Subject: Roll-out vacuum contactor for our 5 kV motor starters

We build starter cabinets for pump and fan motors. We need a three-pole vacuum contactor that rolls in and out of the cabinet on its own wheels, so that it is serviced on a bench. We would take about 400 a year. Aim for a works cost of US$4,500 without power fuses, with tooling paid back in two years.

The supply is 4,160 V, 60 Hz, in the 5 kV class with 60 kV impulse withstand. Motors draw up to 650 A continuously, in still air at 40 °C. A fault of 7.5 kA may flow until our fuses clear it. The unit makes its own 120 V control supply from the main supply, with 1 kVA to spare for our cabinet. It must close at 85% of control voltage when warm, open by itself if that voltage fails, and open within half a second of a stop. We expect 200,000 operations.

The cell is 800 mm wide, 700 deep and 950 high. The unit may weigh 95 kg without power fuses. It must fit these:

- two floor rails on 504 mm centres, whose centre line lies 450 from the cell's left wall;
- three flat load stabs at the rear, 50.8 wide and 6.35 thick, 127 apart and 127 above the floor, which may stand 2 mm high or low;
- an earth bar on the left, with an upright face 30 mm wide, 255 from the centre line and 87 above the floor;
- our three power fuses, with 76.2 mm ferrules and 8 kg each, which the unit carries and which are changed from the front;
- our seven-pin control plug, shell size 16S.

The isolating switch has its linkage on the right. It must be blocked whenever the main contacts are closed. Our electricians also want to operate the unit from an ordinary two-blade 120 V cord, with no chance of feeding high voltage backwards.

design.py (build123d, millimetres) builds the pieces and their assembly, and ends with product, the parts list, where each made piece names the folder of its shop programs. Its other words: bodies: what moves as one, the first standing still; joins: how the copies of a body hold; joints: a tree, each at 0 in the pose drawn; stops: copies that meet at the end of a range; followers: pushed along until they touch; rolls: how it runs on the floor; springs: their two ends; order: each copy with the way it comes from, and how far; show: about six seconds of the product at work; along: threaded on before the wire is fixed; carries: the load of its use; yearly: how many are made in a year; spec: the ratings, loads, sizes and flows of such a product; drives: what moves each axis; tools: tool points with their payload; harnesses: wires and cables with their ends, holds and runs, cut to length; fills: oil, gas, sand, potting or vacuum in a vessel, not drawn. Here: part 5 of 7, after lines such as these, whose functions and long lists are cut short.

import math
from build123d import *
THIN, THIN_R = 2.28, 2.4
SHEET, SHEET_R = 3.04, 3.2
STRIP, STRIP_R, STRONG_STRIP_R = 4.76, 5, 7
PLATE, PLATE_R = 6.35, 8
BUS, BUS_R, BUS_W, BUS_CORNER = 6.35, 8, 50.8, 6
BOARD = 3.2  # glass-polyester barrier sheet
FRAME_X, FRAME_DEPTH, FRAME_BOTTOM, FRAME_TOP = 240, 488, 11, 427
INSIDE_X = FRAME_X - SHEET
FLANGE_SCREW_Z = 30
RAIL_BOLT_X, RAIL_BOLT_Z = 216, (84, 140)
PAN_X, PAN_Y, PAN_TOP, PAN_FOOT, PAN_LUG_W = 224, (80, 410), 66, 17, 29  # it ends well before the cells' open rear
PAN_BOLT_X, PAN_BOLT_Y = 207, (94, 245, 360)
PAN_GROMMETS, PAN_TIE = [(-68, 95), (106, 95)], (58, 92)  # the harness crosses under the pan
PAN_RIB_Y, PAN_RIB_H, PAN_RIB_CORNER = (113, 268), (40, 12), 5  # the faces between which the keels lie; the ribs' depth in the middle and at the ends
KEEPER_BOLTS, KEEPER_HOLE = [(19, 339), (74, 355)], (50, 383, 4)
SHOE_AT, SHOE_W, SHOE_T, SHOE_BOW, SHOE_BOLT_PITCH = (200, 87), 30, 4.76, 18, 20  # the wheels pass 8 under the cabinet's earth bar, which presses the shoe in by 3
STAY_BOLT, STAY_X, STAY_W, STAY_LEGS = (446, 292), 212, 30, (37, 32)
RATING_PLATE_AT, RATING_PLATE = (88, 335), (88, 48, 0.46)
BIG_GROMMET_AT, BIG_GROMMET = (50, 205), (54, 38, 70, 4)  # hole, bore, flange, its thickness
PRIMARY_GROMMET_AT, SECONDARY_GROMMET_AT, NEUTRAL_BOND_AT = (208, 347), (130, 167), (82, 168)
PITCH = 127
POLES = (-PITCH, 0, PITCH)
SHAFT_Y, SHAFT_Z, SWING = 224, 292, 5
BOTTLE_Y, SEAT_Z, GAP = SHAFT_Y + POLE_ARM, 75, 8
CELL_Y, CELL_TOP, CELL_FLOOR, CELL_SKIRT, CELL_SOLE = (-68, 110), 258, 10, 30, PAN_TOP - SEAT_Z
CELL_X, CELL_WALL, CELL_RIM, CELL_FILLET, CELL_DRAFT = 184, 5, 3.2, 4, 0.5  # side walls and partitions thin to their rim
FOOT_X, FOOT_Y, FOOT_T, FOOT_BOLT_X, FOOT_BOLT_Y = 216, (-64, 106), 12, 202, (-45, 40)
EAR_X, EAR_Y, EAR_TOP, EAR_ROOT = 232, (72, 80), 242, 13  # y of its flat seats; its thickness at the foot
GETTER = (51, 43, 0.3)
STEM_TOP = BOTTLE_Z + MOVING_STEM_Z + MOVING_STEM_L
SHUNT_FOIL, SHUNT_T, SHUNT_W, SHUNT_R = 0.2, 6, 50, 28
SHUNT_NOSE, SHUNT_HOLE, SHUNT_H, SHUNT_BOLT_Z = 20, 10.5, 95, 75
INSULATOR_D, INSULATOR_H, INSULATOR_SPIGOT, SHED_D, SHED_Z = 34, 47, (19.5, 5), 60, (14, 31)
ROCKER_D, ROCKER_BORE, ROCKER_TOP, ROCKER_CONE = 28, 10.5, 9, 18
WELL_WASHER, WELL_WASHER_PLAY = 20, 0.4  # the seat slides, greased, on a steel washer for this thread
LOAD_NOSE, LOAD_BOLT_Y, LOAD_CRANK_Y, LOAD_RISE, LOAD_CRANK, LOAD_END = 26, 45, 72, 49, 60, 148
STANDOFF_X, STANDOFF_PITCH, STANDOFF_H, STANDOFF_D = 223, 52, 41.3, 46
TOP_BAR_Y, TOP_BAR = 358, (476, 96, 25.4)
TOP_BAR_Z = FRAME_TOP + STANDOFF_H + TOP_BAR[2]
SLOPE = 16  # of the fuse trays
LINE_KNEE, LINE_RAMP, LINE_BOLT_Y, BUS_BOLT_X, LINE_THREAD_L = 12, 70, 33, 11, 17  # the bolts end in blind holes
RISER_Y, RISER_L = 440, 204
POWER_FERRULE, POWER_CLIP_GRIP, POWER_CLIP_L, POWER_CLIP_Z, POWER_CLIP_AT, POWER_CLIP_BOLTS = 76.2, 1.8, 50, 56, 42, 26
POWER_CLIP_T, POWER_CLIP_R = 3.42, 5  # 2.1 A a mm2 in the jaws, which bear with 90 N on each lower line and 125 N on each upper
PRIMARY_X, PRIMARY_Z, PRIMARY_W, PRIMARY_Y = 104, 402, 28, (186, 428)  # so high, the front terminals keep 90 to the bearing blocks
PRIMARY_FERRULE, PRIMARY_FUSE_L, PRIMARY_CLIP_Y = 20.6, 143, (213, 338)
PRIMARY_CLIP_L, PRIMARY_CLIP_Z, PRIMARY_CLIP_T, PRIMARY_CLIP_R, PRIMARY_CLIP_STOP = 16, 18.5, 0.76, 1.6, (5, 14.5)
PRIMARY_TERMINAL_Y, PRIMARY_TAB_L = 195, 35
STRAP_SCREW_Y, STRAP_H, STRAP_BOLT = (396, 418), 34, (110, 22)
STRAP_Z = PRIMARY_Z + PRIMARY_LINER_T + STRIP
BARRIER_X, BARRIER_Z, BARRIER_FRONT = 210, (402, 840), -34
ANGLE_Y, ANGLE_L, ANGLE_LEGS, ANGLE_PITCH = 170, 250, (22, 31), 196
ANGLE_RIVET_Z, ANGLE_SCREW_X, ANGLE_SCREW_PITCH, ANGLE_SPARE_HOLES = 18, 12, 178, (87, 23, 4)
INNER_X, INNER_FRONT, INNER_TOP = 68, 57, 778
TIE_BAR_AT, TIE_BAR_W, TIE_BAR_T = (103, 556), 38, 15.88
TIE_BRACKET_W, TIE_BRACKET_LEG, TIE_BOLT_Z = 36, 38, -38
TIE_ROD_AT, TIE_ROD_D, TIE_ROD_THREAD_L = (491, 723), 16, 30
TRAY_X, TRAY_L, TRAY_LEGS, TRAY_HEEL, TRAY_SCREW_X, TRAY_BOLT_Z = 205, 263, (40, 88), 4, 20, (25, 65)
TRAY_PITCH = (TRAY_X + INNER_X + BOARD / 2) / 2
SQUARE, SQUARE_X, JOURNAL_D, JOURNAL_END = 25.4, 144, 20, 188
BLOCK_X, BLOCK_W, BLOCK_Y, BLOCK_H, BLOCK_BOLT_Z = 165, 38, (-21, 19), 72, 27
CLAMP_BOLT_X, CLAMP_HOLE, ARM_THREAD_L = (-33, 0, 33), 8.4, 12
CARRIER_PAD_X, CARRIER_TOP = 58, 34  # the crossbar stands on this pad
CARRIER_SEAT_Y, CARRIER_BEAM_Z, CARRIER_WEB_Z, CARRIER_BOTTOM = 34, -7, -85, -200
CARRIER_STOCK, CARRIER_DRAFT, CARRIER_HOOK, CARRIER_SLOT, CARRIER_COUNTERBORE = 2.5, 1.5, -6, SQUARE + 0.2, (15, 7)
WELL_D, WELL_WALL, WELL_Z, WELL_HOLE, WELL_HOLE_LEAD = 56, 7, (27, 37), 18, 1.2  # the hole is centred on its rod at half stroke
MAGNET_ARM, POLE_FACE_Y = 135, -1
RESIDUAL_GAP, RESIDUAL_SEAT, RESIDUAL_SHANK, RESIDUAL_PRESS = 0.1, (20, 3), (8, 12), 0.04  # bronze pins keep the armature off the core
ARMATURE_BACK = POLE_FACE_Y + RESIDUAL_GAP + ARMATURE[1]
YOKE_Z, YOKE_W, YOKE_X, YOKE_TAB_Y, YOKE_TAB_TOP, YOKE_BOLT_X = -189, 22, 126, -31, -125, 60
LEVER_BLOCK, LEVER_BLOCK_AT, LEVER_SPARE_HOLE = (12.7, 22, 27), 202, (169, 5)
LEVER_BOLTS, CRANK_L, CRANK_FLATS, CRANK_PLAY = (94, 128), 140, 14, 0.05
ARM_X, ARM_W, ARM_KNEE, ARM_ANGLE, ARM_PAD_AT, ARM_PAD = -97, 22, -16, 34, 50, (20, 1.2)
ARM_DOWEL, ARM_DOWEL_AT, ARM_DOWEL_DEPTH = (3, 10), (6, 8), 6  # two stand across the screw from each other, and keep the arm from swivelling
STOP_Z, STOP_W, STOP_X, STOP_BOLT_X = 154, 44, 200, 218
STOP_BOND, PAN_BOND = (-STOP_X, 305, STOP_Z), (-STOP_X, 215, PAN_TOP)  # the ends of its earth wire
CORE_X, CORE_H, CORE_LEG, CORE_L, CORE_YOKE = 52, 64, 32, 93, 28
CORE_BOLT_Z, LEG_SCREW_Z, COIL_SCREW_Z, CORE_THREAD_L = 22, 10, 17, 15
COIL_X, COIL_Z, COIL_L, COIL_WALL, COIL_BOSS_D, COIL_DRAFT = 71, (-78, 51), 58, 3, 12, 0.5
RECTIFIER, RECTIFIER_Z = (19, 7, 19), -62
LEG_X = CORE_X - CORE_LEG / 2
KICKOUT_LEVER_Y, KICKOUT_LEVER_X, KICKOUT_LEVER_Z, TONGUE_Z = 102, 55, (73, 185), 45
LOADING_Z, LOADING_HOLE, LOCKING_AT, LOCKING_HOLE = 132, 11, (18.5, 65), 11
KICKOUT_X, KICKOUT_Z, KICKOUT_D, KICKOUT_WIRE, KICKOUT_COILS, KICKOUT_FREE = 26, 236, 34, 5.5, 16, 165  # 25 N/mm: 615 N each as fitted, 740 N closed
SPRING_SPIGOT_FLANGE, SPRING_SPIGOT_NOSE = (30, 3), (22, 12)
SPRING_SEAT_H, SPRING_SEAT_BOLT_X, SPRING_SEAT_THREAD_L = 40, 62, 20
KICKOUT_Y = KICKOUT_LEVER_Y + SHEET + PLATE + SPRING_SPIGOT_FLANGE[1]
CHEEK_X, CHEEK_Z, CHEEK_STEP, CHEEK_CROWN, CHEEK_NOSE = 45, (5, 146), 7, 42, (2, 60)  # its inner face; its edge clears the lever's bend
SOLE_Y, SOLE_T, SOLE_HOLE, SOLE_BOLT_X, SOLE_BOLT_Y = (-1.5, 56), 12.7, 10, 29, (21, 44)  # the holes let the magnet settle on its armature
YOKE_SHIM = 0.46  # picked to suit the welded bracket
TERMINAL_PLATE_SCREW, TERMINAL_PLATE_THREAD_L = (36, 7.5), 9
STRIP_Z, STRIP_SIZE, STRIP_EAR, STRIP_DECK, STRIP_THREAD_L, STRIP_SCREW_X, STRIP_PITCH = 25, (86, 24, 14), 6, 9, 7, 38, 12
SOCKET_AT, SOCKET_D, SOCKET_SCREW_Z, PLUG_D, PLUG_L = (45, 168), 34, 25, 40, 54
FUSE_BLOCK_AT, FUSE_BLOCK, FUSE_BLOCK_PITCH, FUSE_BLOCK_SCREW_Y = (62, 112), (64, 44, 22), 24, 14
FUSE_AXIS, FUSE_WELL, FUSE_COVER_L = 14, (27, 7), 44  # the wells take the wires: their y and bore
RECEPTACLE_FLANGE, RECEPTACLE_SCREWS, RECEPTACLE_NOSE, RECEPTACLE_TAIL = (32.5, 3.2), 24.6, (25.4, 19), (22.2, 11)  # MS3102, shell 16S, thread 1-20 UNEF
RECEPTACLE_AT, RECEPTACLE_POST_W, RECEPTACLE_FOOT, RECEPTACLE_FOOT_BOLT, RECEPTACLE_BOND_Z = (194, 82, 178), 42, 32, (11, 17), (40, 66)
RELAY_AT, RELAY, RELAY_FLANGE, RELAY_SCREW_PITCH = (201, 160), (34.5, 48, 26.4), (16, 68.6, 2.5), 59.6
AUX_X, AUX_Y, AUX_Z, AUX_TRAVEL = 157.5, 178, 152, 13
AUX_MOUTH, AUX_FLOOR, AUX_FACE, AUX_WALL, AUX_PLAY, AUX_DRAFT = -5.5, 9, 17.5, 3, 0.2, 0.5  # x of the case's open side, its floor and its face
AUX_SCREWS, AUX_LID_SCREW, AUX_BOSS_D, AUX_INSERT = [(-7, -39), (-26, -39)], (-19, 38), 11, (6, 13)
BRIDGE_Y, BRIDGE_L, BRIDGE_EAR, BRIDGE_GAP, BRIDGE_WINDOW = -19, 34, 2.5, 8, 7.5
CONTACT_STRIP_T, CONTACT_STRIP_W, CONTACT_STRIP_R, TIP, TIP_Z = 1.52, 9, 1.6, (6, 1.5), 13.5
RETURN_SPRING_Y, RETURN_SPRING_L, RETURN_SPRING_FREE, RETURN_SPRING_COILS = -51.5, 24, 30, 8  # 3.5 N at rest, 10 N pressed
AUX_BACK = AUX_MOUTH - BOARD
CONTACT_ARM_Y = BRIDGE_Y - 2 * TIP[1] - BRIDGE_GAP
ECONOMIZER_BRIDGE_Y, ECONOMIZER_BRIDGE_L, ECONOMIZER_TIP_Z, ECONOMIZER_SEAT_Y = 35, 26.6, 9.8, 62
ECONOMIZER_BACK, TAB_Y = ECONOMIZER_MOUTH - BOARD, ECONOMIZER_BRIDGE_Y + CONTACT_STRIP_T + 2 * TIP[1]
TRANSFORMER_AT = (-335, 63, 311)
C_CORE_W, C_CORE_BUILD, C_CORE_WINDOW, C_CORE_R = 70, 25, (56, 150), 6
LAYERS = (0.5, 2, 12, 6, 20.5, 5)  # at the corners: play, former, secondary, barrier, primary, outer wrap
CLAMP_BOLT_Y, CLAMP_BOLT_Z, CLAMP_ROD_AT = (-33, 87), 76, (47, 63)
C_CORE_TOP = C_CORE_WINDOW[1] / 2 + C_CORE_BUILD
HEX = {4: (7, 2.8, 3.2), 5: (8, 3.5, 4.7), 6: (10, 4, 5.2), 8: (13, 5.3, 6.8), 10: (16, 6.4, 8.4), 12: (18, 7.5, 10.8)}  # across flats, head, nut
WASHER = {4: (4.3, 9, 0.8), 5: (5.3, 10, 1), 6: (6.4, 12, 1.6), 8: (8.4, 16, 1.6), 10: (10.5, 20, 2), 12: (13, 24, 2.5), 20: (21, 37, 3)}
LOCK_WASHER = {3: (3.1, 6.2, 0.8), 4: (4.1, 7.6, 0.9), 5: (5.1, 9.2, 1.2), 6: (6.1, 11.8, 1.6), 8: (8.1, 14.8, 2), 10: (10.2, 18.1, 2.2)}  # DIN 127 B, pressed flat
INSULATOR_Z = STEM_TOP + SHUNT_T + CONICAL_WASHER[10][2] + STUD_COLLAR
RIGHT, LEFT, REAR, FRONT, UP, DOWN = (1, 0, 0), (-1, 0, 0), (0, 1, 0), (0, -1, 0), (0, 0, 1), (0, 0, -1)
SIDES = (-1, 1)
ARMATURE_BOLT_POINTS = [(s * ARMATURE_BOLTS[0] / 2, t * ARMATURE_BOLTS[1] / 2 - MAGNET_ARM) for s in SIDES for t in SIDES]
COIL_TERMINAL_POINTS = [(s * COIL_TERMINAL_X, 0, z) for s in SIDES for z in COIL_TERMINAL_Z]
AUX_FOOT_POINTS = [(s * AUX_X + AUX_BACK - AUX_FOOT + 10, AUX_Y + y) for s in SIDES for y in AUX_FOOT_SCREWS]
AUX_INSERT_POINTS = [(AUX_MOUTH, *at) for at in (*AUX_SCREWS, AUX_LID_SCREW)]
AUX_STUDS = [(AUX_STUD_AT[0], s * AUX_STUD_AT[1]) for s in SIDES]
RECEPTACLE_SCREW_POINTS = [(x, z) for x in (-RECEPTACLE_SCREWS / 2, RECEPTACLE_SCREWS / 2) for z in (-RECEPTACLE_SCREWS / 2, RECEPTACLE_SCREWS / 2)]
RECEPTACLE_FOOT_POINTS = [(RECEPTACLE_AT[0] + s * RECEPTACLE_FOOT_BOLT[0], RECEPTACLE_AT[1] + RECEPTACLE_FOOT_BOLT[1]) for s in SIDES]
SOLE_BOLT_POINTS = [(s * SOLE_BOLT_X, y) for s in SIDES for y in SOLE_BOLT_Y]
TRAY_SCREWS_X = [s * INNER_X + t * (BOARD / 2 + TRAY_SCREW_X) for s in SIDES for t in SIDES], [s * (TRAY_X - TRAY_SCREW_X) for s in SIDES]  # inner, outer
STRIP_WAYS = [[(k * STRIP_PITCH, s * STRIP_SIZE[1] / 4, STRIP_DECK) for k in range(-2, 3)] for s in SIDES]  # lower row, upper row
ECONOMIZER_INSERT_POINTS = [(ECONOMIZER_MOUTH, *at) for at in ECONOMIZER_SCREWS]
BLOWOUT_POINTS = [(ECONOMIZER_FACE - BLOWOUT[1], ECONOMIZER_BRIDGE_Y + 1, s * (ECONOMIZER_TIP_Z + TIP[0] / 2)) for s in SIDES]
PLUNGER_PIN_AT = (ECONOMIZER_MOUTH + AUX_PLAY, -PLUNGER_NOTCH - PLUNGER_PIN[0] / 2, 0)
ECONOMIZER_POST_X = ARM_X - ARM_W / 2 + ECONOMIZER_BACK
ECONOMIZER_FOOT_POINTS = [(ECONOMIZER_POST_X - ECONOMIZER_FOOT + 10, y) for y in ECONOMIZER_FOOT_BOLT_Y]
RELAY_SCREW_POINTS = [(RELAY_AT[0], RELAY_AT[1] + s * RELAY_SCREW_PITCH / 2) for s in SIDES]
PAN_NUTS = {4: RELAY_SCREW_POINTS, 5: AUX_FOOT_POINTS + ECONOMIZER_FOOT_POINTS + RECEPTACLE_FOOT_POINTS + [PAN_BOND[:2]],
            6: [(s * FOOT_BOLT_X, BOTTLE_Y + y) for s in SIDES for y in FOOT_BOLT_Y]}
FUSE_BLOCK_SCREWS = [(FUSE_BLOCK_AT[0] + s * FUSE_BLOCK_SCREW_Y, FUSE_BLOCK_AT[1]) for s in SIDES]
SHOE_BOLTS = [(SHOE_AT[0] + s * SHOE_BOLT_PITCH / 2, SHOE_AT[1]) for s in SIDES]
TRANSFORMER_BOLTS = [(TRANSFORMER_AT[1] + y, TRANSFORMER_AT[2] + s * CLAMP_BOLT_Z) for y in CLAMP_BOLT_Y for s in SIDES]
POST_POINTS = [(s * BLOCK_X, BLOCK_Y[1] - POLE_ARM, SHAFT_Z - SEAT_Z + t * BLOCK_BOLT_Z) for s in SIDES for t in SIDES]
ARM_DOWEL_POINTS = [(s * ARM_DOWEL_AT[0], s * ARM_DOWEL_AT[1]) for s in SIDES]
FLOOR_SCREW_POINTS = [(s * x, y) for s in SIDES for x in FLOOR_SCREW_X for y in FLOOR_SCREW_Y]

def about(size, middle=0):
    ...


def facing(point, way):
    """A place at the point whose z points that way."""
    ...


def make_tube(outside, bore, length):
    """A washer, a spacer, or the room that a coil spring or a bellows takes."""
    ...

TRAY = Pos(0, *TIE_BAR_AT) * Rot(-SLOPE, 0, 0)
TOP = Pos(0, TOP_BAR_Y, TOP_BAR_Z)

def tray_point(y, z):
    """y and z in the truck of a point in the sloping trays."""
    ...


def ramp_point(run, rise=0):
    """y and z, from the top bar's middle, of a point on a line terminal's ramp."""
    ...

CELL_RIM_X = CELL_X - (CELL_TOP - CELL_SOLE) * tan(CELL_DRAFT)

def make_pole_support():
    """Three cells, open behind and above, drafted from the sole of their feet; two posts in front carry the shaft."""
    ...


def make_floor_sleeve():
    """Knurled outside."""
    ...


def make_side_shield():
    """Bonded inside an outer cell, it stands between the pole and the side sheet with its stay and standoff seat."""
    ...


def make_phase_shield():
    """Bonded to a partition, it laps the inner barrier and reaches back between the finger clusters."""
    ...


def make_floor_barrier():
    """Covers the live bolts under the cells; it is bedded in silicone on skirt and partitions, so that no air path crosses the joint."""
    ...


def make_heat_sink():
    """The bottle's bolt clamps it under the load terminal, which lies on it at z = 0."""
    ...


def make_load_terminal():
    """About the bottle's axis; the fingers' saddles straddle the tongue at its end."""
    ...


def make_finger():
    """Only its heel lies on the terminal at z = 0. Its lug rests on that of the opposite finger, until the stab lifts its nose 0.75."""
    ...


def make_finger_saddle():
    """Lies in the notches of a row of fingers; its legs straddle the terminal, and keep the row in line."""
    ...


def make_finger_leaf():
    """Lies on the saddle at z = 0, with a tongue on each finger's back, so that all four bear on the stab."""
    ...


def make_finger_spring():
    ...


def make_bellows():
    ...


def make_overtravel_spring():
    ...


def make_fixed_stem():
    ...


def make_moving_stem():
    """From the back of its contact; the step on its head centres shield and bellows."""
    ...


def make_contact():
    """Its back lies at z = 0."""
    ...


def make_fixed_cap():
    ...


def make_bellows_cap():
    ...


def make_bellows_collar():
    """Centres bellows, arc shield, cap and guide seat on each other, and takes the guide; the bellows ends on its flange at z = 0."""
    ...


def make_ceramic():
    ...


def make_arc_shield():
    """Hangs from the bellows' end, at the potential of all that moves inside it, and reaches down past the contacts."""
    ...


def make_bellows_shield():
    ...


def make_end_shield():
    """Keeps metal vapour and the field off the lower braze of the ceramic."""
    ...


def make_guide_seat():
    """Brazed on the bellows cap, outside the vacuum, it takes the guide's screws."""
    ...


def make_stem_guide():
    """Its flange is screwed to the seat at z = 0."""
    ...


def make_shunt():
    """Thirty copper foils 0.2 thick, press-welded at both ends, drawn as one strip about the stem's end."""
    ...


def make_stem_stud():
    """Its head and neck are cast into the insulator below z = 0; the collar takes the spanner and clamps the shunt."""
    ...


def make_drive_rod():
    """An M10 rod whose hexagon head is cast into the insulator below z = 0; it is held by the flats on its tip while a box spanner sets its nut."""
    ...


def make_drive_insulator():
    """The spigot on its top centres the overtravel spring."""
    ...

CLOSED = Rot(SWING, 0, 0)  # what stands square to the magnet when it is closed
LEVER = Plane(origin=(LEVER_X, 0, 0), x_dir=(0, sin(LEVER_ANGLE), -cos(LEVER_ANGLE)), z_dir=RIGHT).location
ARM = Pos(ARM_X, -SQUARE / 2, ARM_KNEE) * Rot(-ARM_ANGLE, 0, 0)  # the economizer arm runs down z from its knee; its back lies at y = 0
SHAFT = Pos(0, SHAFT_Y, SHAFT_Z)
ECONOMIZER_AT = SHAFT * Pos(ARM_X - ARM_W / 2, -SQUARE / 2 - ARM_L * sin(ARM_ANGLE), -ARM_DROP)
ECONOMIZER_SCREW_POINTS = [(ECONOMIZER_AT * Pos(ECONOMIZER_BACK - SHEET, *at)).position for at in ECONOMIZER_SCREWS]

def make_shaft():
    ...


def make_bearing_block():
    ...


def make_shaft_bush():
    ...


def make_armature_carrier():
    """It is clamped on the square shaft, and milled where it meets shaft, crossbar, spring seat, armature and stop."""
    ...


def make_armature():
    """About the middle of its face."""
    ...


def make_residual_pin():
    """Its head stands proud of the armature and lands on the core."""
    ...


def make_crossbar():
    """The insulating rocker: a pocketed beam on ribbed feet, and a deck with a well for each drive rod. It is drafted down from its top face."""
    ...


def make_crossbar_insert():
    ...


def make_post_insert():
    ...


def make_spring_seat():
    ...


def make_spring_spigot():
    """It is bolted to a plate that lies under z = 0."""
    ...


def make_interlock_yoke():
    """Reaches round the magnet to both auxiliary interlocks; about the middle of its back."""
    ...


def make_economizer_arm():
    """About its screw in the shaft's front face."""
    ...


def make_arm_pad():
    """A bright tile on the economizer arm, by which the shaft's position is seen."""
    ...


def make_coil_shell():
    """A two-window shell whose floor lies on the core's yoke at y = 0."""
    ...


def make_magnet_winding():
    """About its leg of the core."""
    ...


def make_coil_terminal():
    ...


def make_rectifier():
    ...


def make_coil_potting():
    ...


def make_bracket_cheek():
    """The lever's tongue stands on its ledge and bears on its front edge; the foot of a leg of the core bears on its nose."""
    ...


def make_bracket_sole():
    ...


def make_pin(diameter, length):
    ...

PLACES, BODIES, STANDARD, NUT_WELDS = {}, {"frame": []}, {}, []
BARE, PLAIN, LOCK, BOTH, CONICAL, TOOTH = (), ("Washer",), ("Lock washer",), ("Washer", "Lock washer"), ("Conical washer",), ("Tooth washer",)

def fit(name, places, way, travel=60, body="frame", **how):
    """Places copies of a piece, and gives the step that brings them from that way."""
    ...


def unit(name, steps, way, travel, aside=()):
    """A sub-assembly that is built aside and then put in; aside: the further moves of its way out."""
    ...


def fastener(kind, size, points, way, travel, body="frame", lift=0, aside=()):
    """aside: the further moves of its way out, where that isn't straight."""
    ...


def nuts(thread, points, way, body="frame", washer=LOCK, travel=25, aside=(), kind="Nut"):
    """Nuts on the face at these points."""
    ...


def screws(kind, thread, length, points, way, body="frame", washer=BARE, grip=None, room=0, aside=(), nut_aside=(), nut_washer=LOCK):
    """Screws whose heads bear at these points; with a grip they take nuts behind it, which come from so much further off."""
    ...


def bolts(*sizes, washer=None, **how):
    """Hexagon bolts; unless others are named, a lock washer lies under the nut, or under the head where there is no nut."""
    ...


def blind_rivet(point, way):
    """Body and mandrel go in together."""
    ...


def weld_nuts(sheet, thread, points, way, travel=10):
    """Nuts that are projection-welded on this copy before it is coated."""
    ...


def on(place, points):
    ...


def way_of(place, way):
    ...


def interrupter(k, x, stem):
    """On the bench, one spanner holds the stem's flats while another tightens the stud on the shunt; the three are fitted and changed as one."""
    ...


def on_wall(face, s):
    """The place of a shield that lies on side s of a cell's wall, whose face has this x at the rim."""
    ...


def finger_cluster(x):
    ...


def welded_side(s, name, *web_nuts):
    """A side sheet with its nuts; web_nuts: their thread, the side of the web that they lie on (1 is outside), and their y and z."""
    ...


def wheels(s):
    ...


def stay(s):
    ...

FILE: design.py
def interlock(s, hand):
    """Contact arms, slider and springs are laid in the case; the back plate shuts it, and the bracket's screws pass through both."""
    mouth, slider, bridge = Pos(s * AUX_X, AUX_Y, AUX_Z), f"{hand} slider", f"{hand} bridge"
    steps = [fit("Interlock case", [mouth], None), fit("Interlock insert", [mouth * facing(point, RIGHT) for point in AUX_INSERT_POINTS], LEFT)]
    for t, arm in zip(SIDES, ("Lower contact arm", "Upper contact arm")):
        steps += unit(f"{hand} {arm.lower()}", [fit(arm, [mouth], None), fit("Contact tip", [mouth * facing((0, CONTACT_ARM_Y, t * TIP_Z), REAR)], REAR, 40)], LEFT, 30)
    steps += screws("Pan screw", 4, 20, on(mouth, [(AUX_FLOOR - CONTACT_STRIP_T, *at) for at in AUX_STUDS]), LEFT)
    for x, washer in ((AUX_FACE, BARE), (AUX_FACE + HEX[4][2], LOCK)):
        steps += nuts(4, on(mouth, [(x, *at) for at in AUX_STUDS]), RIGHT, washer=washer)
    steps += unit(slider, [
        fit("Interlock slider", [mouth], None, body=slider),
        *unit(bridge, [fit("Contact bridge", [mouth * Pos(0, BRIDGE_Y, 0)], None, body=bridge),
                       fit("Contact tip", [mouth * facing((0, BRIDGE_Y, t * TIP_Z), FRONT) for t in SIDES], FRONT, 10, bridge)], LEFT, 20),
        fit("Bridge spring", [mouth * facing((0, BRIDGE_Y + CONTACT_STRIP_T, 0), REAR)], LEFT, 20, slider)], LEFT, 30)
    return steps + [fit("Return spring", [mouth * facing((0, RETURN_SPRING_Y, 0), REAR)], LEFT, 20),
                    fit("Interlock flag", [mouth], RIGHT, 20, slider),
                    fit("Interlock back", [mouth], LEFT, 20),
                    *screws("Pan screw", 4, 10, on(mouth, [(AUX_BACK, *AUX_LID_SCREW)]), LEFT, washer=LOCK),
                    fit("Aux bracket", [Pos(s * AUX_X + AUX_BACK, AUX_Y, PAN_TOP)], LEFT, 20),
                    *screws("Pan screw", 4, 12, on(mouth, [(AUX_BACK - SHEET, *at) for at in AUX_SCREWS]), LEFT, washer=LOCK)]


def economizer():
    """Its terminals are cemented in their slots; the post's screws pass through the back plate."""
    at, plunger, bridge = ECONOMIZER_AT, "economizer plunger", "economizer bridge"
    steps = [fit("Economizer case", [at], None), fit("Interlock insert", [at * facing(point, RIGHT) for point in ECONOMIZER_INSERT_POINTS], LEFT),
             fit("Blow-out magnet", [at * facing(point, RIGHT) for point in BLOWOUT_POINTS], RIGHT)]
    for level, turn in (("lower", Rot(0, 180, 0)), ("upper", Rot())):
        steps += unit(f"{level} economizer terminal", [fit("Economizer terminal", [at * turn], None),
                                                       fit("Contact tip", [at * turn * facing((0, TAB_Y, ECONOMIZER_TIP_Z), FRONT)], FRONT)], LEFT, 30)
    tips = [at * facing((0, ECONOMIZER_BRIDGE_Y + CONTACT_STRIP_T, s * ECONOMIZER_TIP_Z), REAR) for s in SIDES]
    steps += unit(plunger, [
        fit("Economizer plunger", [at], None, body=plunger),
        fit("Plunger pin", [at * facing(PLUNGER_PIN_AT, RIGHT)], RIGHT, 20, plunger),
        *unit(bridge, [fit("Economizer bridge", [at * Pos(0, ECONOMIZER_BRIDGE_Y, 0)], None, body=bridge), fit("Contact tip", tips, REAR, 10, bridge)], LEFT, 20),
        fit("Economizer spring", [at * facing((0, ECONOMIZER_BRIDGE_Y, 0), FRONT)], LEFT, 20, plunger)], LEFT, 30)
    return steps + [fit("Economizer spring", [at * facing((0, ECONOMIZER_SEAT_Y, 0), FRONT)], LEFT, 20),
                    fit("Economizer back", [at], LEFT, 20),
                    fit("Economizer post", [Pos(ECONOMIZER_POST_X, 0, 0)], LEFT, 20),
                    *screws("Pan screw", 4, 12, ECONOMIZER_SCREW_POINTS, LEFT, washer=LOCK)]


def standoff(x, y):
    foot = Pos(x, y, FRAME_TOP)
    return [fit("Standoff", [foot], None), fit("Standoff insert", [foot], DOWN), fit("Standoff insert", [foot * facing((0, 0, STANDOFF_H), DOWN)], UP)]


def line_terminal(x, tray):
    """The clip is set in line with its tray, which lies at this x."""
    ramp = TOP * Pos(x, *ramp_point(POWER_CLIP_AT, BUS)) * Rot(-SLOPE, 0, 0)
    return [fit("Line terminal", [TOP * Pos(x, 0, 0)], None),
            fit("Power clip", [ramp * Pos(tray - x, 0, 0)], TRAY_UP),
            fit("Fuse stop", [ramp * Pos(0, 0, POWER_CLIP_T)], TRAY_UP, 100),
            *bolts(8, 25, on(ramp, [(0, y, -BUS) for y in about(POWER_CLIP_BOLTS)]), -TRAY_UP, washer=PLAIN, grip=BUS + POWER_CLIP_T + THIN, room=80, nut_washer=CONICAL)]


STEMS = ["stem 1", "stem 2", "stem 3"]
SUPPORT = Pos(0, BOTTLE_Y, SEAT_Z)
POLE_UNIT = [fit("Pole support", [SUPPORT], None),
             fit("Post insert", [SUPPORT * facing(point, REAR) for point in POST_POINTS], FRONT),
             fit("Floor sleeve", [SUPPORT * Pos(x, 0, -CELL_FLOOR) for x in POLES], DOWN),
             fit("Side shield", [on_wall(s * (CELL_RIM_X - CELL_RIM), -s) for s in SIDES], REAR, 160),
             fit("Phase shield", [on_wall(s * (PITCH - CELL_RIM) / 2, -s) for s in SIDES], REAR, 160),
             fit("Heat sink", [SUPPORT * Pos(x, 0, 0) for x in POLES], REAR, 160),
             fit("Load terminal", [SUPPORT * Pos(x, 0, 0) for x in POLES], REAR, 160),
             *bolts(6, 20, on(SUPPORT, [(x, LOAD_BOLT_Y, -CELL_FLOOR) for x in POLES]), DOWN, washer=BOTH),
             *[step for k, (x, stem) in enumerate(zip(POLES, STEMS), 1) for step in unit(f"bottle {k}", interrupter(k, x, stem), UP, 420)],
             *bolts(12, 45, on(SUPPORT, [(x, 0, -CELL_FLOOR) for x in POLES]), DOWN, washer=CONICAL),
             fit("Floor barrier", [SUPPORT * Pos(0, 0, -CELL_SKIRT)], DOWN),
             *screws("Nylon bolt", 5, 16, on(SUPPORT, [(*at, -CELL_SKIRT - BOARD) for at in FLOOR_SCREW_POINTS]), DOWN),
             *[step for x in POLES for step in finger_cluster(x)],
             fit("Overtravel spring", [Pos(x, BOTTLE_Y, INSULATOR_Z + INSULATOR_H) for x in POLES], UP, 80)]

ARMATURE_AT, NORMAL = SHAFT * CLOSED, way_of(CLOSED, REAR)
ARMATURE_FACE = ARMATURE_AT * Pos(0, POLE_FACE_Y + RESIDUAL_GAP, -MAGNET_ARM)
SPRING_SEAT = Pos(0, SHAFT_Y + CARRIER_SEAT_Y, KICKOUT_Z)
ROD_SEATS = [Vector(x, BOTTLE_Y, SHAFT_Z + WELL_Z[1]) for x in POLES]
ROCKER_UNIT = [fit("Armature carrier", [SHAFT], None, body="rocker"),
               fit("Shaft", [SHAFT], FRONT, body="rocker"),
               *unit("crossbar", [fit("Crossbar", [SHAFT], None, body="rocker"),
                                  fit("Crossbar insert", [SHAFT * Pos(x, 0, CARRIER_TOP) for x in CLAMP_BOLT_X], DOWN, body="rocker"),
                                  fastener("Washer", f"M{WELL_WASHER}", ROD_SEATS, UP, 60, "rocker", -WASHER[WELL_WASHER][2])], UP, 60),
               *bolts(8, 60, on(SHAFT, [(x, 0, -SQUARE / 2) for x in CLAMP_BOLT_X]), DOWN, body="rocker"),
               *unit("armature", [fit("Armature", [ARMATURE_FACE], None, body="rocker"),
                                  fit("Residual pin", [ARMATURE_FACE * facing((s * LEG_X, RESIDUAL_SEAT[1], 0), FRONT) for s in SIDES], -NORMAL, body="rocker")], -NORMAL, 60),
               *screws("Cap screw", 8, 20, on(ARMATURE_AT, [(x, ARMATURE_BACK + CARRIER_COUNTERBORE[1], z) for x, z in ARMATURE_BOLT_POINTS]), NORMAL, body="rocker", washer=LOCK),
               fit("Interlock yoke", [ARMATURE_AT * Pos(0, ARMATURE_BACK, YOKE_Z)], -NORMAL, body="rocker"),
               *bolts(6, 16, on(ARMATURE_AT, [(s * YOKE_BOLT_X, ARMATURE_BACK - SHEET, YOKE_Z) for s in SIDES]), -NORMAL, body="rocker"),
               *unit("spring seat", [fit("Spring seat", [SPRING_SEAT], None, body="rocker"),
                                     fit("Spring spigot", [SPRING_SEAT * facing((s * KICKOUT_X, 0, 0), FRONT) for s in SIDES], FRONT, body="rocker"),
                                     *bolts(6, 16, on(SPRING_SEAT, [(s * KICKOUT_X, PLATE, 0) for s in SIDES]), REAR, body="rocker")], REAR, 40),
               *bolts(8, 25, on(SPRING_SEAT, [(s * SPRING_SEAT_BOLT_X, PLATE, 0) for s in SIDES]), REAR, body="rocker"),
               fit("Arm dowel", [SHAFT * facing((ARM_X + x, -SQUARE / 2 - STRIP, z), REAR) for x, z in ARM_DOWEL_POINTS], FRONT, body="rocker"),
               fit("Economizer arm", [SHAFT * Pos(ARM_X, -SQUARE / 2, 0)], FRONT, body="rocker"),
               *screws("Pan screw", 6, 16, on(SHAFT, [(ARM_X, -SQUARE / 2 - STRIP, 0)]), FRONT, body="rocker", washer=LOCK),
               *screws("Pan screw", 6, 12, on(SHAFT, [(-ARM_X, -SQUARE / 2, 0)]), FRONT, body="rocker", washer=LOCK),
               fit("Arm pad", [SHAFT * ARM * Pos(0, -STRIP, -ARM_PAD_AT)], way_of(ARM, FRONT), body="rocker")]
for s, hand in zip(SIDES, ("left", "right")):
    ROCKER_UNIT += unit(f"{hand} bearing", [fit("Bearing block", [SHAFT * Pos(s * BLOCK_X, 0, 0)], None),
                                            fit("Shaft bush", [SHAFT * facing((s * (BLOCK_X - BLOCK_W / 2), 0, 0), (-s, 0, 0))], (-s, 0, 0))], (s, 0, 0), 120)

CORE = Pos(0, SHAFT_Y + POLE_FACE_Y, SHAFT_Z - MAGNET_ARM)
COIL = CORE * Pos(0, CORE_YOKE - CORE_L, 0)
BRACKET = Pos(0, KICKOUT_LEVER_Y, PAN_TOP)
TERMINAL_STRIP = BRACKET * Pos(0, SOLE_Y[0] - STRIP, STRIP_Z) * Rot(90, 0, 0)
COIL_UNIT = [fit("Coil shell", [COIL], None),
             fit("Coil terminal", [COIL * facing(point, REAR) for point in COIL_TERMINAL_POINTS], FRONT),
             fit("Pickup winding", [COIL * Pos(LEG_X, COIL_WALL, 0)], REAR),
             fit("Holding winding", [COIL * Pos(-LEG_X, COIL_WALL, 0)], REAR),
             fit("Rectifier", [COIL * Pos(0, COIL_WALL, RECTIFIER_Z)], REAR),
             fit("Coil potting", [COIL], None, in_place="poured"),
             *screws("Pan screw", 4, 8, on(COIL, COIL_TERMINAL_POINTS), FRONT, washer=LOCK)]
MAGNET_UNIT = [fit("Bracket sole", [BRACKET], None),
               *[fit("Bracket cheek", [BRACKET * Pos(s * (CHEEK_X + PLATE / 2), 0, 0)], (s, 0, 0)) for s in SIDES],
               fit("Bracket bar", [BRACKET * Pos(0, SHEET + PLATE, LOADING_Z)], UP),
               *unit("core", [fit("Magnet yoke", [COIL], None), fit("Magnet core", [CORE * Pos(s * LEG_X, 0, 0) for s in SIDES], REAR),
                              *screws("Cap screw", 8, 40, on(CORE, [(s * LEG_X, -CORE_L, t * LEG_SCREW_Z) for s in SIDES for t in SIDES]), FRONT, washer=LOCK)], REAR, 60),
               fit("Yoke shim", [COIL * Pos(s * (CHEEK_X - YOKE_SHIM / 2), -CORE_YOKE / 2, 0) for s in SIDES], FRONT),
               *[step for s in SIDES for step in bolts(8, 20, on(CORE, [(s * (CHEEK_X + PLATE), CORE_YOKE / 2 - CORE_L, t * CORE_BOLT_Z) for t in SIDES]), (s, 0, 0))],
               *unit("coil", COIL_UNIT, REAR, 80),
               *screws("Cap screw", 5, 70, on(COIL, [(0, COIL_L, s * COIL_SCREW_Z) for s in SIDES]), REAR, washer=LOCK)]
KICKOUT_UNIT = [fit("Kickout lever", [BRACKET], None),
                fit("Lever doubler", [BRACKET * Pos(0, SHEET, 0)], REAR),
                fit("Spring spigot", [facing((s * KICKOUT_X, KICKOUT_Y - SPRING_SPIGOT_FLANGE[1], KICKOUT_Z), REAR) for s in SIDES], REAR),
                *bolts(6, 20, [(s * KICKOUT_X, KICKOUT_LEVER_Y, KICKOUT_Z) for s in SIDES], FRONT)]
TERMINAL_UNIT = [fit("Terminal plate", [BRACKET * Pos(0, SOLE_Y[0], 0)], None),
                 fit("Terminal strip", [TERMINAL_STRIP], FRONT),
                 *screws("Pan screw", 4, 12, on(TERMINAL_STRIP, [(s * STRIP_SCREW_X, 0, STRIP_EAR) for s in SIDES]), FRONT, washer=LOCK),
                 *screws("Pan screw", 4, 6, on(TERMINAL_STRIP, sum(STRIP_WAYS, [])), FRONT)]

INTERLOCKS = [step for s, hand in zip(SIDES, ("left", "right")) for step in unit(f"{hand} interlock", interlock(s, hand), FRONT, 140)]
RECEPTACLE_POST = Pos(*RECEPTACLE_AT[:2], PAN_TOP)
RECEPTACLE = Pos(RECEPTACLE_AT) * Rot(90, 0, 0)
POST_BONDS = on(RECEPTACLE_POST, [(0, 0, z) for z in RECEPTACLE_BOND_Z])
RECEPTACLE_UNIT = [fit("Receptacle post", [RECEPTACLE_POST], None),
                   fit("Control receptacle", [RECEPTACLE], FRONT),
                   *screws("Pan screw", 3, 8, on(RECEPTACLE, [(*at, RECEPTACLE_FLANGE[1]) for at in RECEPTACLE_SCREW_POINTS]), FRONT),
                   *screws("Pan screw", 5, 8, POST_BONDS, FRONT, washer=TOOTH)]
CONTROL_RELAY = Pos(*RELAY_AT, PAN_TOP)

SOCKET = Pos(-FRAME_X, *SOCKET_AT)
PLUG = SOCKET * Pos(SHEET + 2, 0, 0)
FUSES = Pos(-INSIDE_X, *FUSE_BLOCK_AT)
NEUTRAL_BOND = (-INSIDE_X, *NEUTRAL_BOND_AT)
LEFT_SIDE = [*welded_side(-1, "Left sheet", (4, 1, FUSE_BLOCK_SCREWS), (5, 1, [NEUTRAL_BOND_AT]), (6, -1, SHOE_BOLTS + TRANSFORMER_BOLTS)), *wheels(-1), *stay(-1),
             fit("Grommet", [facing((-INSIDE_X, *at), RIGHT) for at in (PRIMARY_GROMMET_AT, SECONDARY_GROMMET_AT)], RIGHT),
             *screws("Pan screw", 5, 8, [NEUTRAL_BOND], RIGHT, washer=TOOTH),
             fit("Rating plate", [Pos(-INSIDE_X, *RATING_PLATE_AT)], RIGHT),
             fit("Earth shoe", [Pos(-FRAME_X, *SHOE_AT)], LEFT),
             *bolts(6, 16, [(-FRAME_X - SHOE_T, *at) for at in SHOE_BOLTS], LEFT, washer=CONICAL),
             fit("Run socket", [SOCKET], LEFT),
             *screws("Pan screw", 4, 12, on(SOCKET, [(SHEET, 0, s * SOCKET_SCREW_Z) for s in SIDES]), RIGHT, washer=LOCK),
             fit("Test plug", [PLUG], RIGHT),
             fit("Fuse block", [FUSES], RIGHT),
             *[fit(name, [FUSES * facing((FUSE_AXIS, 0, z), REAR)], RIGHT) for name, z in zip(("Coil fuse", "Secondary fuse"), about(FUSE_BLOCK_PITCH))],
             fit("Fuse cover", [FUSES * Pos(FUSE_BLOCK[2], 0, 0)], RIGHT),
             *screws("Pan screw", 4, 35, on(FUSES, [(FUSE_BLOCK[2] + BOARD, s * FUSE_BLOCK_SCREW_Y, 0) for s in SIDES]), RIGHT, washer=LOCK)]
RIGHT_SIDE = [*welded_side(1, "Right sheet", (6, -1, KEEPER_BOLTS)), *wheels(1), *stay(1),
              fit("Cable grommet", [facing((FRAME_X, *BIG_GROMMET_AT), RIGHT)], RIGHT),
              fit("Latch keeper", [Pos(FRAME_X, 0, 0)], RIGHT),
              *bolts(6, 12, [(FRAME_X + SHEET, *at) for at in KEEPER_BOLTS], RIGHT)]

CRANK = SHAFT * LEVER
LEVER_UNIT = [fit("Side crank", [CRANK], None, body="rocker"),
              *unit("lever and block", [fit("Side lever", [CRANK * Pos(0, 0, PLATE)], None, body="rocker"),
                                        fit("Lever block", [CRANK * Pos(LEVER_BLOCK_AT, 0, PLATE + STRIP)], RIGHT, body="rocker")], RIGHT, 60),
              *bolts(8, 30, on(CRANK, [(LEVER_BOLTS[0], 0, 0)]), LEFT, body="rocker", grip=PLATE + STRIP),
              *bolts(6, 12, on(CRANK, [(LEVER_BOLTS[1], 0, PLATE + STRIP)]), RIGHT, body="rocker")]

TRANSFORMER = Pos(TRANSFORMER_AT)
CLAMP_RODS = [(s * CLAMP_ROD_AT[0], CLAMP_ROD_AT[1]) for s in SIDES]

TRANSFORMER_UNIT = [fit("Coil former", [TRANSFORMER], None),
                    *[fit(name, [TRANSFORMER], UP, 140) for name in ("Secondary winding", "Winding barrier", "Primary winding", "Coil wrap")],
                    *[fit(name, [TRANSFORMER], None, in_place="poured") for name in ("Upper ring", "Lower ring")],
                    fit("Coil packer", [TRANSFORMER * Pos(0, y, 0) for y in about(C_CORE_BUILD + LAYERS[0])], UP, 140),
                    fit("Core half", [TRANSFORMER], UP, 90), fit("Core half", [TRANSFORMER * Rot(0, 180, 0)], DOWN, 90),
                    fit("Upper clamp", [TRANSFORMER], UP), fit("Lower clamp", [TRANSFORMER], DOWN),
                    fastener("Stud", "M6x225", on(TRANSFORMER, [(x, y, 112.5) for x, y in CLAMP_RODS]), UP, 230),
                    *[step for s in SIDES for step in nuts(6, on(TRANSFORMER, [(x, y, s * (C_CORE_TOP + SHEET)) for x, y in CLAMP_RODS]), (0, 0, s))]]

STANDOFFS = [(s * STANDOFF_X, y) for s in SIDES for y in about(STANDOFF_PITCH, TOP_BAR_Y)]
TRAY_UP = way_of(TRAY, UP)

PRIMARY_XS, STRAP_TOP, PRIMARY_HEAD_Z = about(2 * PRIMARY_X), STRAP_Z + STRIP, STRAP_Z - STRIP
PRIMARY_RING_Z = STRAP_TOP + LOCK_WASHER[5][2] + HEX[5][2]  # the lead lies between two nuts, so the sealed-in screw stays tight
PRIMARY_FUSES = unit("primary holder", [
    fit("Primary strip", [Pos(0, RISER_Y, STRAP_Z)], None),
    fit("Primary strap", [Pos(x, RISER_Y, STRAP_Z) for x in PRIMARY_XS], UP),
    fit("Primary tab", [Pos(x, PRIMARY_CLIP_Y[0], STRAP_Z) for x in PRIMARY_XS], UP),
    *screws("Flat screw", 5, 20, [(x, y, PRIMARY_HEAD_Z) for x in PRIMARY_XS for y in STRAP_SCREW_Y], DOWN, grip=2 * STRIP),
    *screws("Flat screw", 5, 25, [(x, PRIMARY_TERMINAL_Y, PRIMARY_HEAD_Z) for x in PRIMARY_XS], DOWN, grip=2 * STRIP),
    *nuts(5, [(x, PRIMARY_TERMINAL_Y, PRIMARY_RING_Z) for x in PRIMARY_XS], UP),
    fit("Primary clip", [Pos(x, y, STRAP_TOP) * Rot(0, 0, turn) for x in PRIMARY_XS for y, turn in zip(PRIMARY_CLIP_Y, (0, 180))], UP),
    *screws("Flat screw", 4, 16, [(x, y, PRIMARY_HEAD_Z) for x in PRIMARY_XS for y in PRIMARY_CLIP_Y], DOWN),
    *nuts(4, [(x, y, STRAP_TOP + PRIMARY_CLIP_T) for x in PRIMARY_XS for y in PRIMARY_CLIP_Y], UP, travel=40),
    fit("Primary liner", [Pos(0, RISER_Y, PRIMARY_HEAD_Z)], DOWN)], FRONT, 260)
PRIMARY_FUSES += [*bolts(6, 16, [(s * STRAP_BOLT[0], RISER_Y - STRIP, STRAP_Z + STRAP_BOLT[1]) for s in SIDES], FRONT, washer=BOTH, aside=[[0, 0, 30], [0, -260, 0]]),
                  fit("Primary fuse", [facing((s * PRIMARY_X, sum(PRIMARY_CLIP_Y) / 2, STRAP_TOP + PRIMARY_CLIP_Z), REAR) for s in SIDES], UP, 25)]

OUTER_BARRIERS = []
for s, hand in zip(SIDES, ("left", "right")):
    outward, turn = (s, 0, 0), Rot(0, 0, 90 - 90 * s)
    OUTER_BARRIERS += unit(f"{hand} barrier", [
        fit("Outer barrier", [Pos(s * (BARRIER_X + BOARD / 2), 0, 0)], None),
        fit("Barrier angle", [Pos(s * (BARRIER_X + BOARD), ANGLE_Y, FRAME_TOP) * turn], outward),
        *[blind_rivet((s * (BARRIER_X + BOARD + THIN), y, FRAME_TOP + ANGLE_RIVET_Z), outward) for y in about(ANGLE_PITCH, ANGLE_Y)],
        fit("Tie bracket", [TRAY * Pos(s * BARRIER_X, TIE_BAR_W / 2, -TIE_BAR_T) * turn], (-s, 0, 0)),
        *bolts(8, 20, [(s * (BARRIER_X - SHEET), *tray_point(TIE_BAR_W / 2, TIE_BOLT_Z))], (-s, 0, 0), grip=SHEET + BOARD, nut_washer=BOTH)], UP, 120)
OUTER_BARRIERS += bolts(5, 10, [(s * (BARRIER_X + BOARD + ANGLE_SCREW_X), y, FRAME_TOP + THIN) for s in SIDES for y in about(ANGLE_SCREW_PITCH, ANGLE_Y)], UP, washer=TOOTH)


def tray_angle(x, s):
    """Its upright stands at x, and its floor points to side s."""
    return TRAY * Pos(x, TRAY_L / 2, 0) * Rot(0, 0, 90 - 90 * s)


TRAY_UNIT = [fit("Tie bar", [TRAY], None)]
for s, hand in zip(SIDES, ("left", "right")):
    TRAY_UNIT += unit(f"{hand} partition", [
        fit("Inner barrier", [Pos(s * INNER_X, 0, 0)], None),
        *[fit("Tray angle", [tray_angle(s * INNER_X + t * BOARD / 2, t)], (t, 0, 0)) for t in SIDES],
        *screws("Nylon bolt", 6, 20, on(TRAY, [(s * (INNER_X - 1.5 * BOARD), TRAY_L / 2, z) for z in TRAY_BOLT_Z]), (-s, 0, 0)),  # no metal crosses a phase barrier
        *nuts(6, on(TRAY, [(s * (INNER_X + 1.5 * BOARD), TRAY_L / 2, z) for z in TRAY_BOLT_Z]), (s, 0, 0), washer=BARE, kind="Nylon nut")], TRAY_UP, 60)
TRAY_UNIT += [*screws("Flat screw", 5, 16, on(TRAY, [(x, TIE_BAR_W / 2, BOARD) for x in TRAY_SCREWS_X[0]]), TRAY_UP),
              fit("Tie rod", [facing((0, *TIE_ROD_AT), RIGHT)], RIGHT, 300)]

STOP_BAR = Pos(0, BOTTLE_Y + CELL_Y[0], STOP_Z)
PAN_UNDERSIDE = PAN_TOP - SHEET
ORDER = [
    fit("Base pan", [Pos(0, 0, PAN_TOP)], None),
    *unit("keels", [fit("Nut plate", [BRACKET * Pos(0, 0, -SHEET)], None),
                    *[fit("Pan keel", [Pos(s * (CHEEK_X + STRIP / 2), PAN_RIB_Y[0], PAN_UNDERSIDE)], (s, 0, 0)) for s in SIDES]], DOWN, 60),
    *[fit("Pan rib", [Pos(0, y, PAN_UNDERSIDE)], way, 220) for y, way in ((PAN_RIB_Y[0] - SHEET, FRONT), (PAN_RIB_Y[1], REAR))],
    # the nuts are welded on before the ribs
    *[weld_nuts("Base pan-1", thread, [(*at, PAN_UNDERSIDE) for at in points], DOWN, 40) for thread, points in PAN_NUTS.items()],
    weld_nuts("Base pan-1", 6, [(s * PAN_BOLT_X, y, FRAME_BOTTOM + 2 * SHEET) for s in SIDES for y in PAN_BOLT_Y], UP),
    fit("Grommet", [Pos(*at, PAN_TOP) for at in PAN_GROMMETS], UP),
    *unit("poles", POLE_UNIT, UP, 60),
    *bolts(6, 25, [(*at, PAN_TOP + FOOT_T) for at in PAN_NUTS[6]], UP, washer=BOTH),
    *unit("stop", [fit("Stop bar", [STOP_BAR], None), fit("Stop pad", [STOP_BAR * Pos(x, -PLATE, 0) for x in about(PITCH)], FRONT)], FRONT, 160),
    *bolts(8, 30, [(s * STOP_BOLT_X, BOTTLE_Y + EAR_Y[0] - PLATE, STOP_Z) for s in SIDES], FRONT, grip=PLATE + EAR_Y[1] - EAR_Y[0], nut_washer=BOTH),
    *screws("Pan screw", 5, 8, [STOP_BOND], LEFT, washer=TOOTH),
    *screws("Pan screw", 5, 8, [PAN_BOND], UP, washer=TOOTH),
    *unit("rocker", ROCKER_UNIT, UP, 280),
    *bolts(8, 60, on(SHAFT, [(s * BLOCK_X, BLOCK_Y[0], t * BLOCK_BOLT_Z) for s in SIDES for t in SIDES]), FRONT),
    *[step for seat, stem in zip(ROD_SEATS, STEMS) for step in (
        fit("Rocker seat", [Pos(seat)], UP, body="rocker"),
        fit("Rocker washer", [Pos(seat)], UP, body=stem),
        fastener("Stop nut", "M10", [seat], UP, 60, stem, ROCKER_TOP))],  # it sets gap and overtravel, and locks itself
    *unit("economizer", economizer(), LEFT, 16, aside=[[0, -150, 0]]),
    *bolts(5, 12, [(*at, PAN_TOP + SHEET) for at in ECONOMIZER_FOOT_POINTS], UP, washer=BOTH),
    *unit("magnet", MAGNET_UNIT, FRONT, 170),
    *bolts(8, 30, on(BRACKET, [(*at, SOLE_T) for at in SOLE_BOLT_POINTS]), UP, washer=CONICAL, aside=[[0, -120, 0]]),  # tightened with the armature seated
    fit("Kickout spring", [facing((s * KICKOUT_X, KICKOUT_Y, KICKOUT_Z), REAR) for s in SIDES], FRONT),
    *unit("kickout lever", KICKOUT_UNIT, FRONT, 80),  # it is stood on its tongue, 12 degrees aslant, and the loading screw draws it upright
    *bolts(8, 35, on(BRACKET, [(0, 0, LOADING_Z)]), FRONT, washer=CONICAL),
    *[step for s in SIDES for step in screws("Pan screw", 5, 10, on(BRACKET, [(s * (CHEEK_X + PLATE), *LOCKING_AT)]), (s, 0, 0), washer=BOTH)],
    *unit("terminals", TERMINAL_UNIT, FRONT, 60),
    *screws("Pan screw", 4, 12, on(BRACKET, [(s * TERMINAL_PLATE_SCREW[0], SOLE_Y[0] - STRIP, TERMINAL_PLATE_SCREW[1]) for s in SIDES]), FRONT, washer=LOCK),
    *INTERLOCKS,
    *unit("receptacle", RECEPTACLE_UNIT, FRONT, 60),
    *bolts(5, 12, [(*at, PAN_TOP + SHEET) for at in AUX_FOOT_POINTS], UP, washer=BOTH),
    *bolts(5, 12, [(*at, PAN_TOP + STRIP) for at in RECEPTACLE_FOOT_POINTS], UP, washer=TOOTH),
    fit("Control relay", [CONTROL_RELAY], RIGHT),
    *screws("Pan screw", 4, 12, [(*at, PAN_TOP + RELAY_FLANGE[2]) for at in RELAY_SCREW_POINTS], UP, washer=BOTH),
    *unit("left side", LEFT_SIDE, LEFT, 80),
    *unit("right side", RIGHT_SIDE, RIGHT, 80),
    *bolts(6, 12, [(s * PAN_BOLT_X, y, FRAME_BOTTOM) for s in SIDES for y in PAN_BOLT_Y], DOWN, washer=TOOTH),
    *[step for s in SIDES for step in bolts(8, 25, [(s * STAY_X, BOTTLE_Y + EAR_Y[0], STAY_BOLT[1])], FRONT, washer=PLAIN, grip=SHEET + EAR_Y[1] - EAR_Y[0], room=60,
                                            aside=[[0, 0, 40], [-s * 12, 120, 0]])],
    *unit("transformer", TRANSFORMER_UNIT, LEFT, 60),
    *bolts(6, 16, [(-FRAME_X - SHEET, *at) for at in TRANSFORMER_BOLTS], LEFT, washer=TOOTH),
    fit("Front rail", [Pos()], FRONT),
    *bolts(8, 20, [(s * RAIL_BOLT_X, -SHEET, z) for s in SIDES for z in RAIL_BOLT_Z], FRONT, grip=2 * SHEET, washer=TOOTH, nut_washer=TOOTH),
    *screws("Pan screw", 6, 10, [(s * RAIL_BOLT_X, 0, FLANGE_SCREW_Z) for s in SIDES], FRONT, washer=PLAIN),
    *unit("lever", LEVER_UNIT, RIGHT, 40),
    fit("Shaft washer", [CRANK * Pos(0, 0, PLATE)], RIGHT, body="rocker"),
    *screws("Pan screw", 6, 16, on(CRANK, [(0, 0, PLATE + 1.6)]), RIGHT, body="rocker", washer=LOCK),
    *[step for k, at in enumerate(STANDOFFS, 1) for step in unit(f"standoff {k}", standoff(*at), UP, 60)],
    *bolts(10, 16, [(x, y, FRAME_TOP - SHEET) for x, y in STANDOFFS], DOWN),
    fit("Top bar", [TOP], UP),
    *bolts(10, 40, [(x, y, TOP_BAR_Z) for x, y in STANDOFFS], UP, washer=BOTH),
    *OUTER_BARRIERS,
    *unit("trays", TRAY_UNIT, UP, 520),
    fit("Tray angle", [tray_angle(s * TRAY_X, -s) for s in SIDES], UP, 360),
    *screws("Flat screw", 5, 30, on(TRAY, [(x, TIE_BAR_W / 2, BOARD) for x in TRAY_SCREWS_X[1]]), TRAY_UP, grip=BOARD + TIE_BAR_T + SHEET, room=60),
    *screws("Nylon screw", 5, 16, on(TRAY, [(x, TRAY_L - TIE_BAR_W / 2, BOARD) for row in TRAY_SCREWS_X for x in row]), TRAY_UP),
    *[step for s in SIDES for step in (fastener("Stud", "M8x45", [(s * (BARRIER_X + 20), *TIE_ROD_AT)], (s, 0, 0), 50),
                                       *nuts(8, [(s * (BARRIER_X + BOARD), *TIE_ROD_AT)], (s, 0, 0), washer=BOTH))],
    *[step for k in (-1, 0, 1) for step in unit(f"line terminal {k + 2}", line_terminal(k * PITCH, k * TRAY_PITCH), UP, 560)],
    *bolts(8, 25, on(TOP, [(x + s * BUS_BOLT_X, LINE_BOLT_Y, BUS) for x in POLES for s in SIDES]), UP, washer=BOTH),
    *bolts(8, 25, [(x + s * BUS_BOLT_X, RISER_Y + BUS, STEM_TOP + SHUNT_BOLT_Z) for x in POLES for s in SIDES], REAR, grip=BUS + SHUNT_T,
           washer=PLAIN, nut_washer=CONICAL, nut_aside=[[0, 0, 90], [0, -300, 0]]),
    *PRIMARY_FUSES,
]


def copies(name, piece):
    return [place * piece for place in PLACES[name]]


if __name__ == "__main__":
    assembly = Compound(children=[
        *copies("Pole support", make_pole_support()),  # Pole support
        *copies("Post insert", make_post_insert()),  # Post insert
        *copies("Floor sleeve", make_floor_sleeve()),  # Floor sleeve
        *copies("Side shield", make_side_shield()),  # Side shield
        *copies("Phase shield", make_phase_shield()),  # Phase shield
        *copies("Heat sink", make_heat_sink()),  # Heat sink
        *copies("Load terminal", make_load_terminal()),  # Load terminal
        *copies("Fixed stem", make_fixed_stem()),  # Fixed stem
        *copies("Fixed cap", make_fixed_cap()),  # Fixed cap
        *copies("Arc shield", make_arc_shield()),  # Arc shield
        *copies("Contact", make_contact()),  # Contact
        *copies("Ceramic", make_ceramic()),  # Ceramic
        *copies("Moving stem", make_moving_stem()),  # Moving stem
        *copies("Bellows shield", make_bellows_shield()),  # Bellows shield
        *copies("Bellows", make_bellows()),  # Bellows
        *copies("Bellows collar", make_bellows_collar()),  # Bellows collar
        *copies("End shield", make_end_shield()),  # End shield
        *copies("Getter", make_tube(*GETTER)),  # Getter
        *copies("Bellows cap", make_bellows_cap()),  # Bellows cap
        *copies("Guide seat", make_guide_seat()),  # Guide seat
        *copies("Stem guide", make_stem_guide()),  # Stem guide
        *copies("Floor barrier", make_floor_barrier()),  # Floor barrier
        *copies("Finger", make_finger()),  # Finger
        *copies("Finger saddle", make_finger_saddle()),  # Finger saddle
        *copies("Finger leaf", make_finger_leaf()),  # Finger leaf
        *copies("Finger spring", make_finger_spring()),  # Finger spring
        *copies("Shunt", make_shunt()),  # Shunt
        *copies("Drive insulator", make_drive_insulator()),  # Drive insulator
        *copies("Stem stud", make_stem_stud()),  # Stem stud
        *copies("Drive rod", make_drive_rod()),  # Drive rod
        *copies("Overtravel spring", make_overtravel_spring()),  # Overtravel spring
        *copies("Armature carrier", make_armature_carrier()),  # Armature carrier
        *copies("Shaft", make_shaft()),  # Shaft
        *copies("Crossbar", make_crossbar()),  # Crossbar
        *copies("Crossbar insert", make_crossbar_insert()),  # Crossbar insert
        *copies("Armature", make_armature()),  # Armature
        *copies("Residual pin", make_residual_pin()),  # Residual pin
        *copies("Interlock yoke", make_interlock_yoke()),  # Interlock yoke
        *copies("Spring seat", make_spring_seat()),  # Spring seat
        *copies("Spring spigot", make_spring_spigot()),  # Spring spigot
        *copies("Economizer arm", make_economizer_arm()),  # Economizer arm
        *copies("Arm dowel", make_pin(*ARM_DOWEL)),  # Arm dowel
        *copies("Arm pad", make_arm_pad()),  # Arm pad
        *copies("Bearing block", make_bearing_block()),  # Bearing block
        *copies("Shaft bush", make_shaft_bush()),  # Shaft bush
        *copies("Coil shell", make_coil_shell()),  # Coil shell
        *copies("Coil terminal", make_coil_terminal()),  # Coil terminal
        *copies("Pickup winding", make_magnet_winding()),  # Pickup winding
        *copies("Holding winding", make_magnet_winding()),  # Holding winding
        *copies("Rectifier", make_rectifier()),  # Rectifier
        *copies("Coil potting", make_coil_potting()),  # Coil potting
        *copies("Bracket sole", make_bracket_sole()),  # Bracket sole
        *copies("Bracket cheek", make_bracket_cheek()),  # Bracket cheek
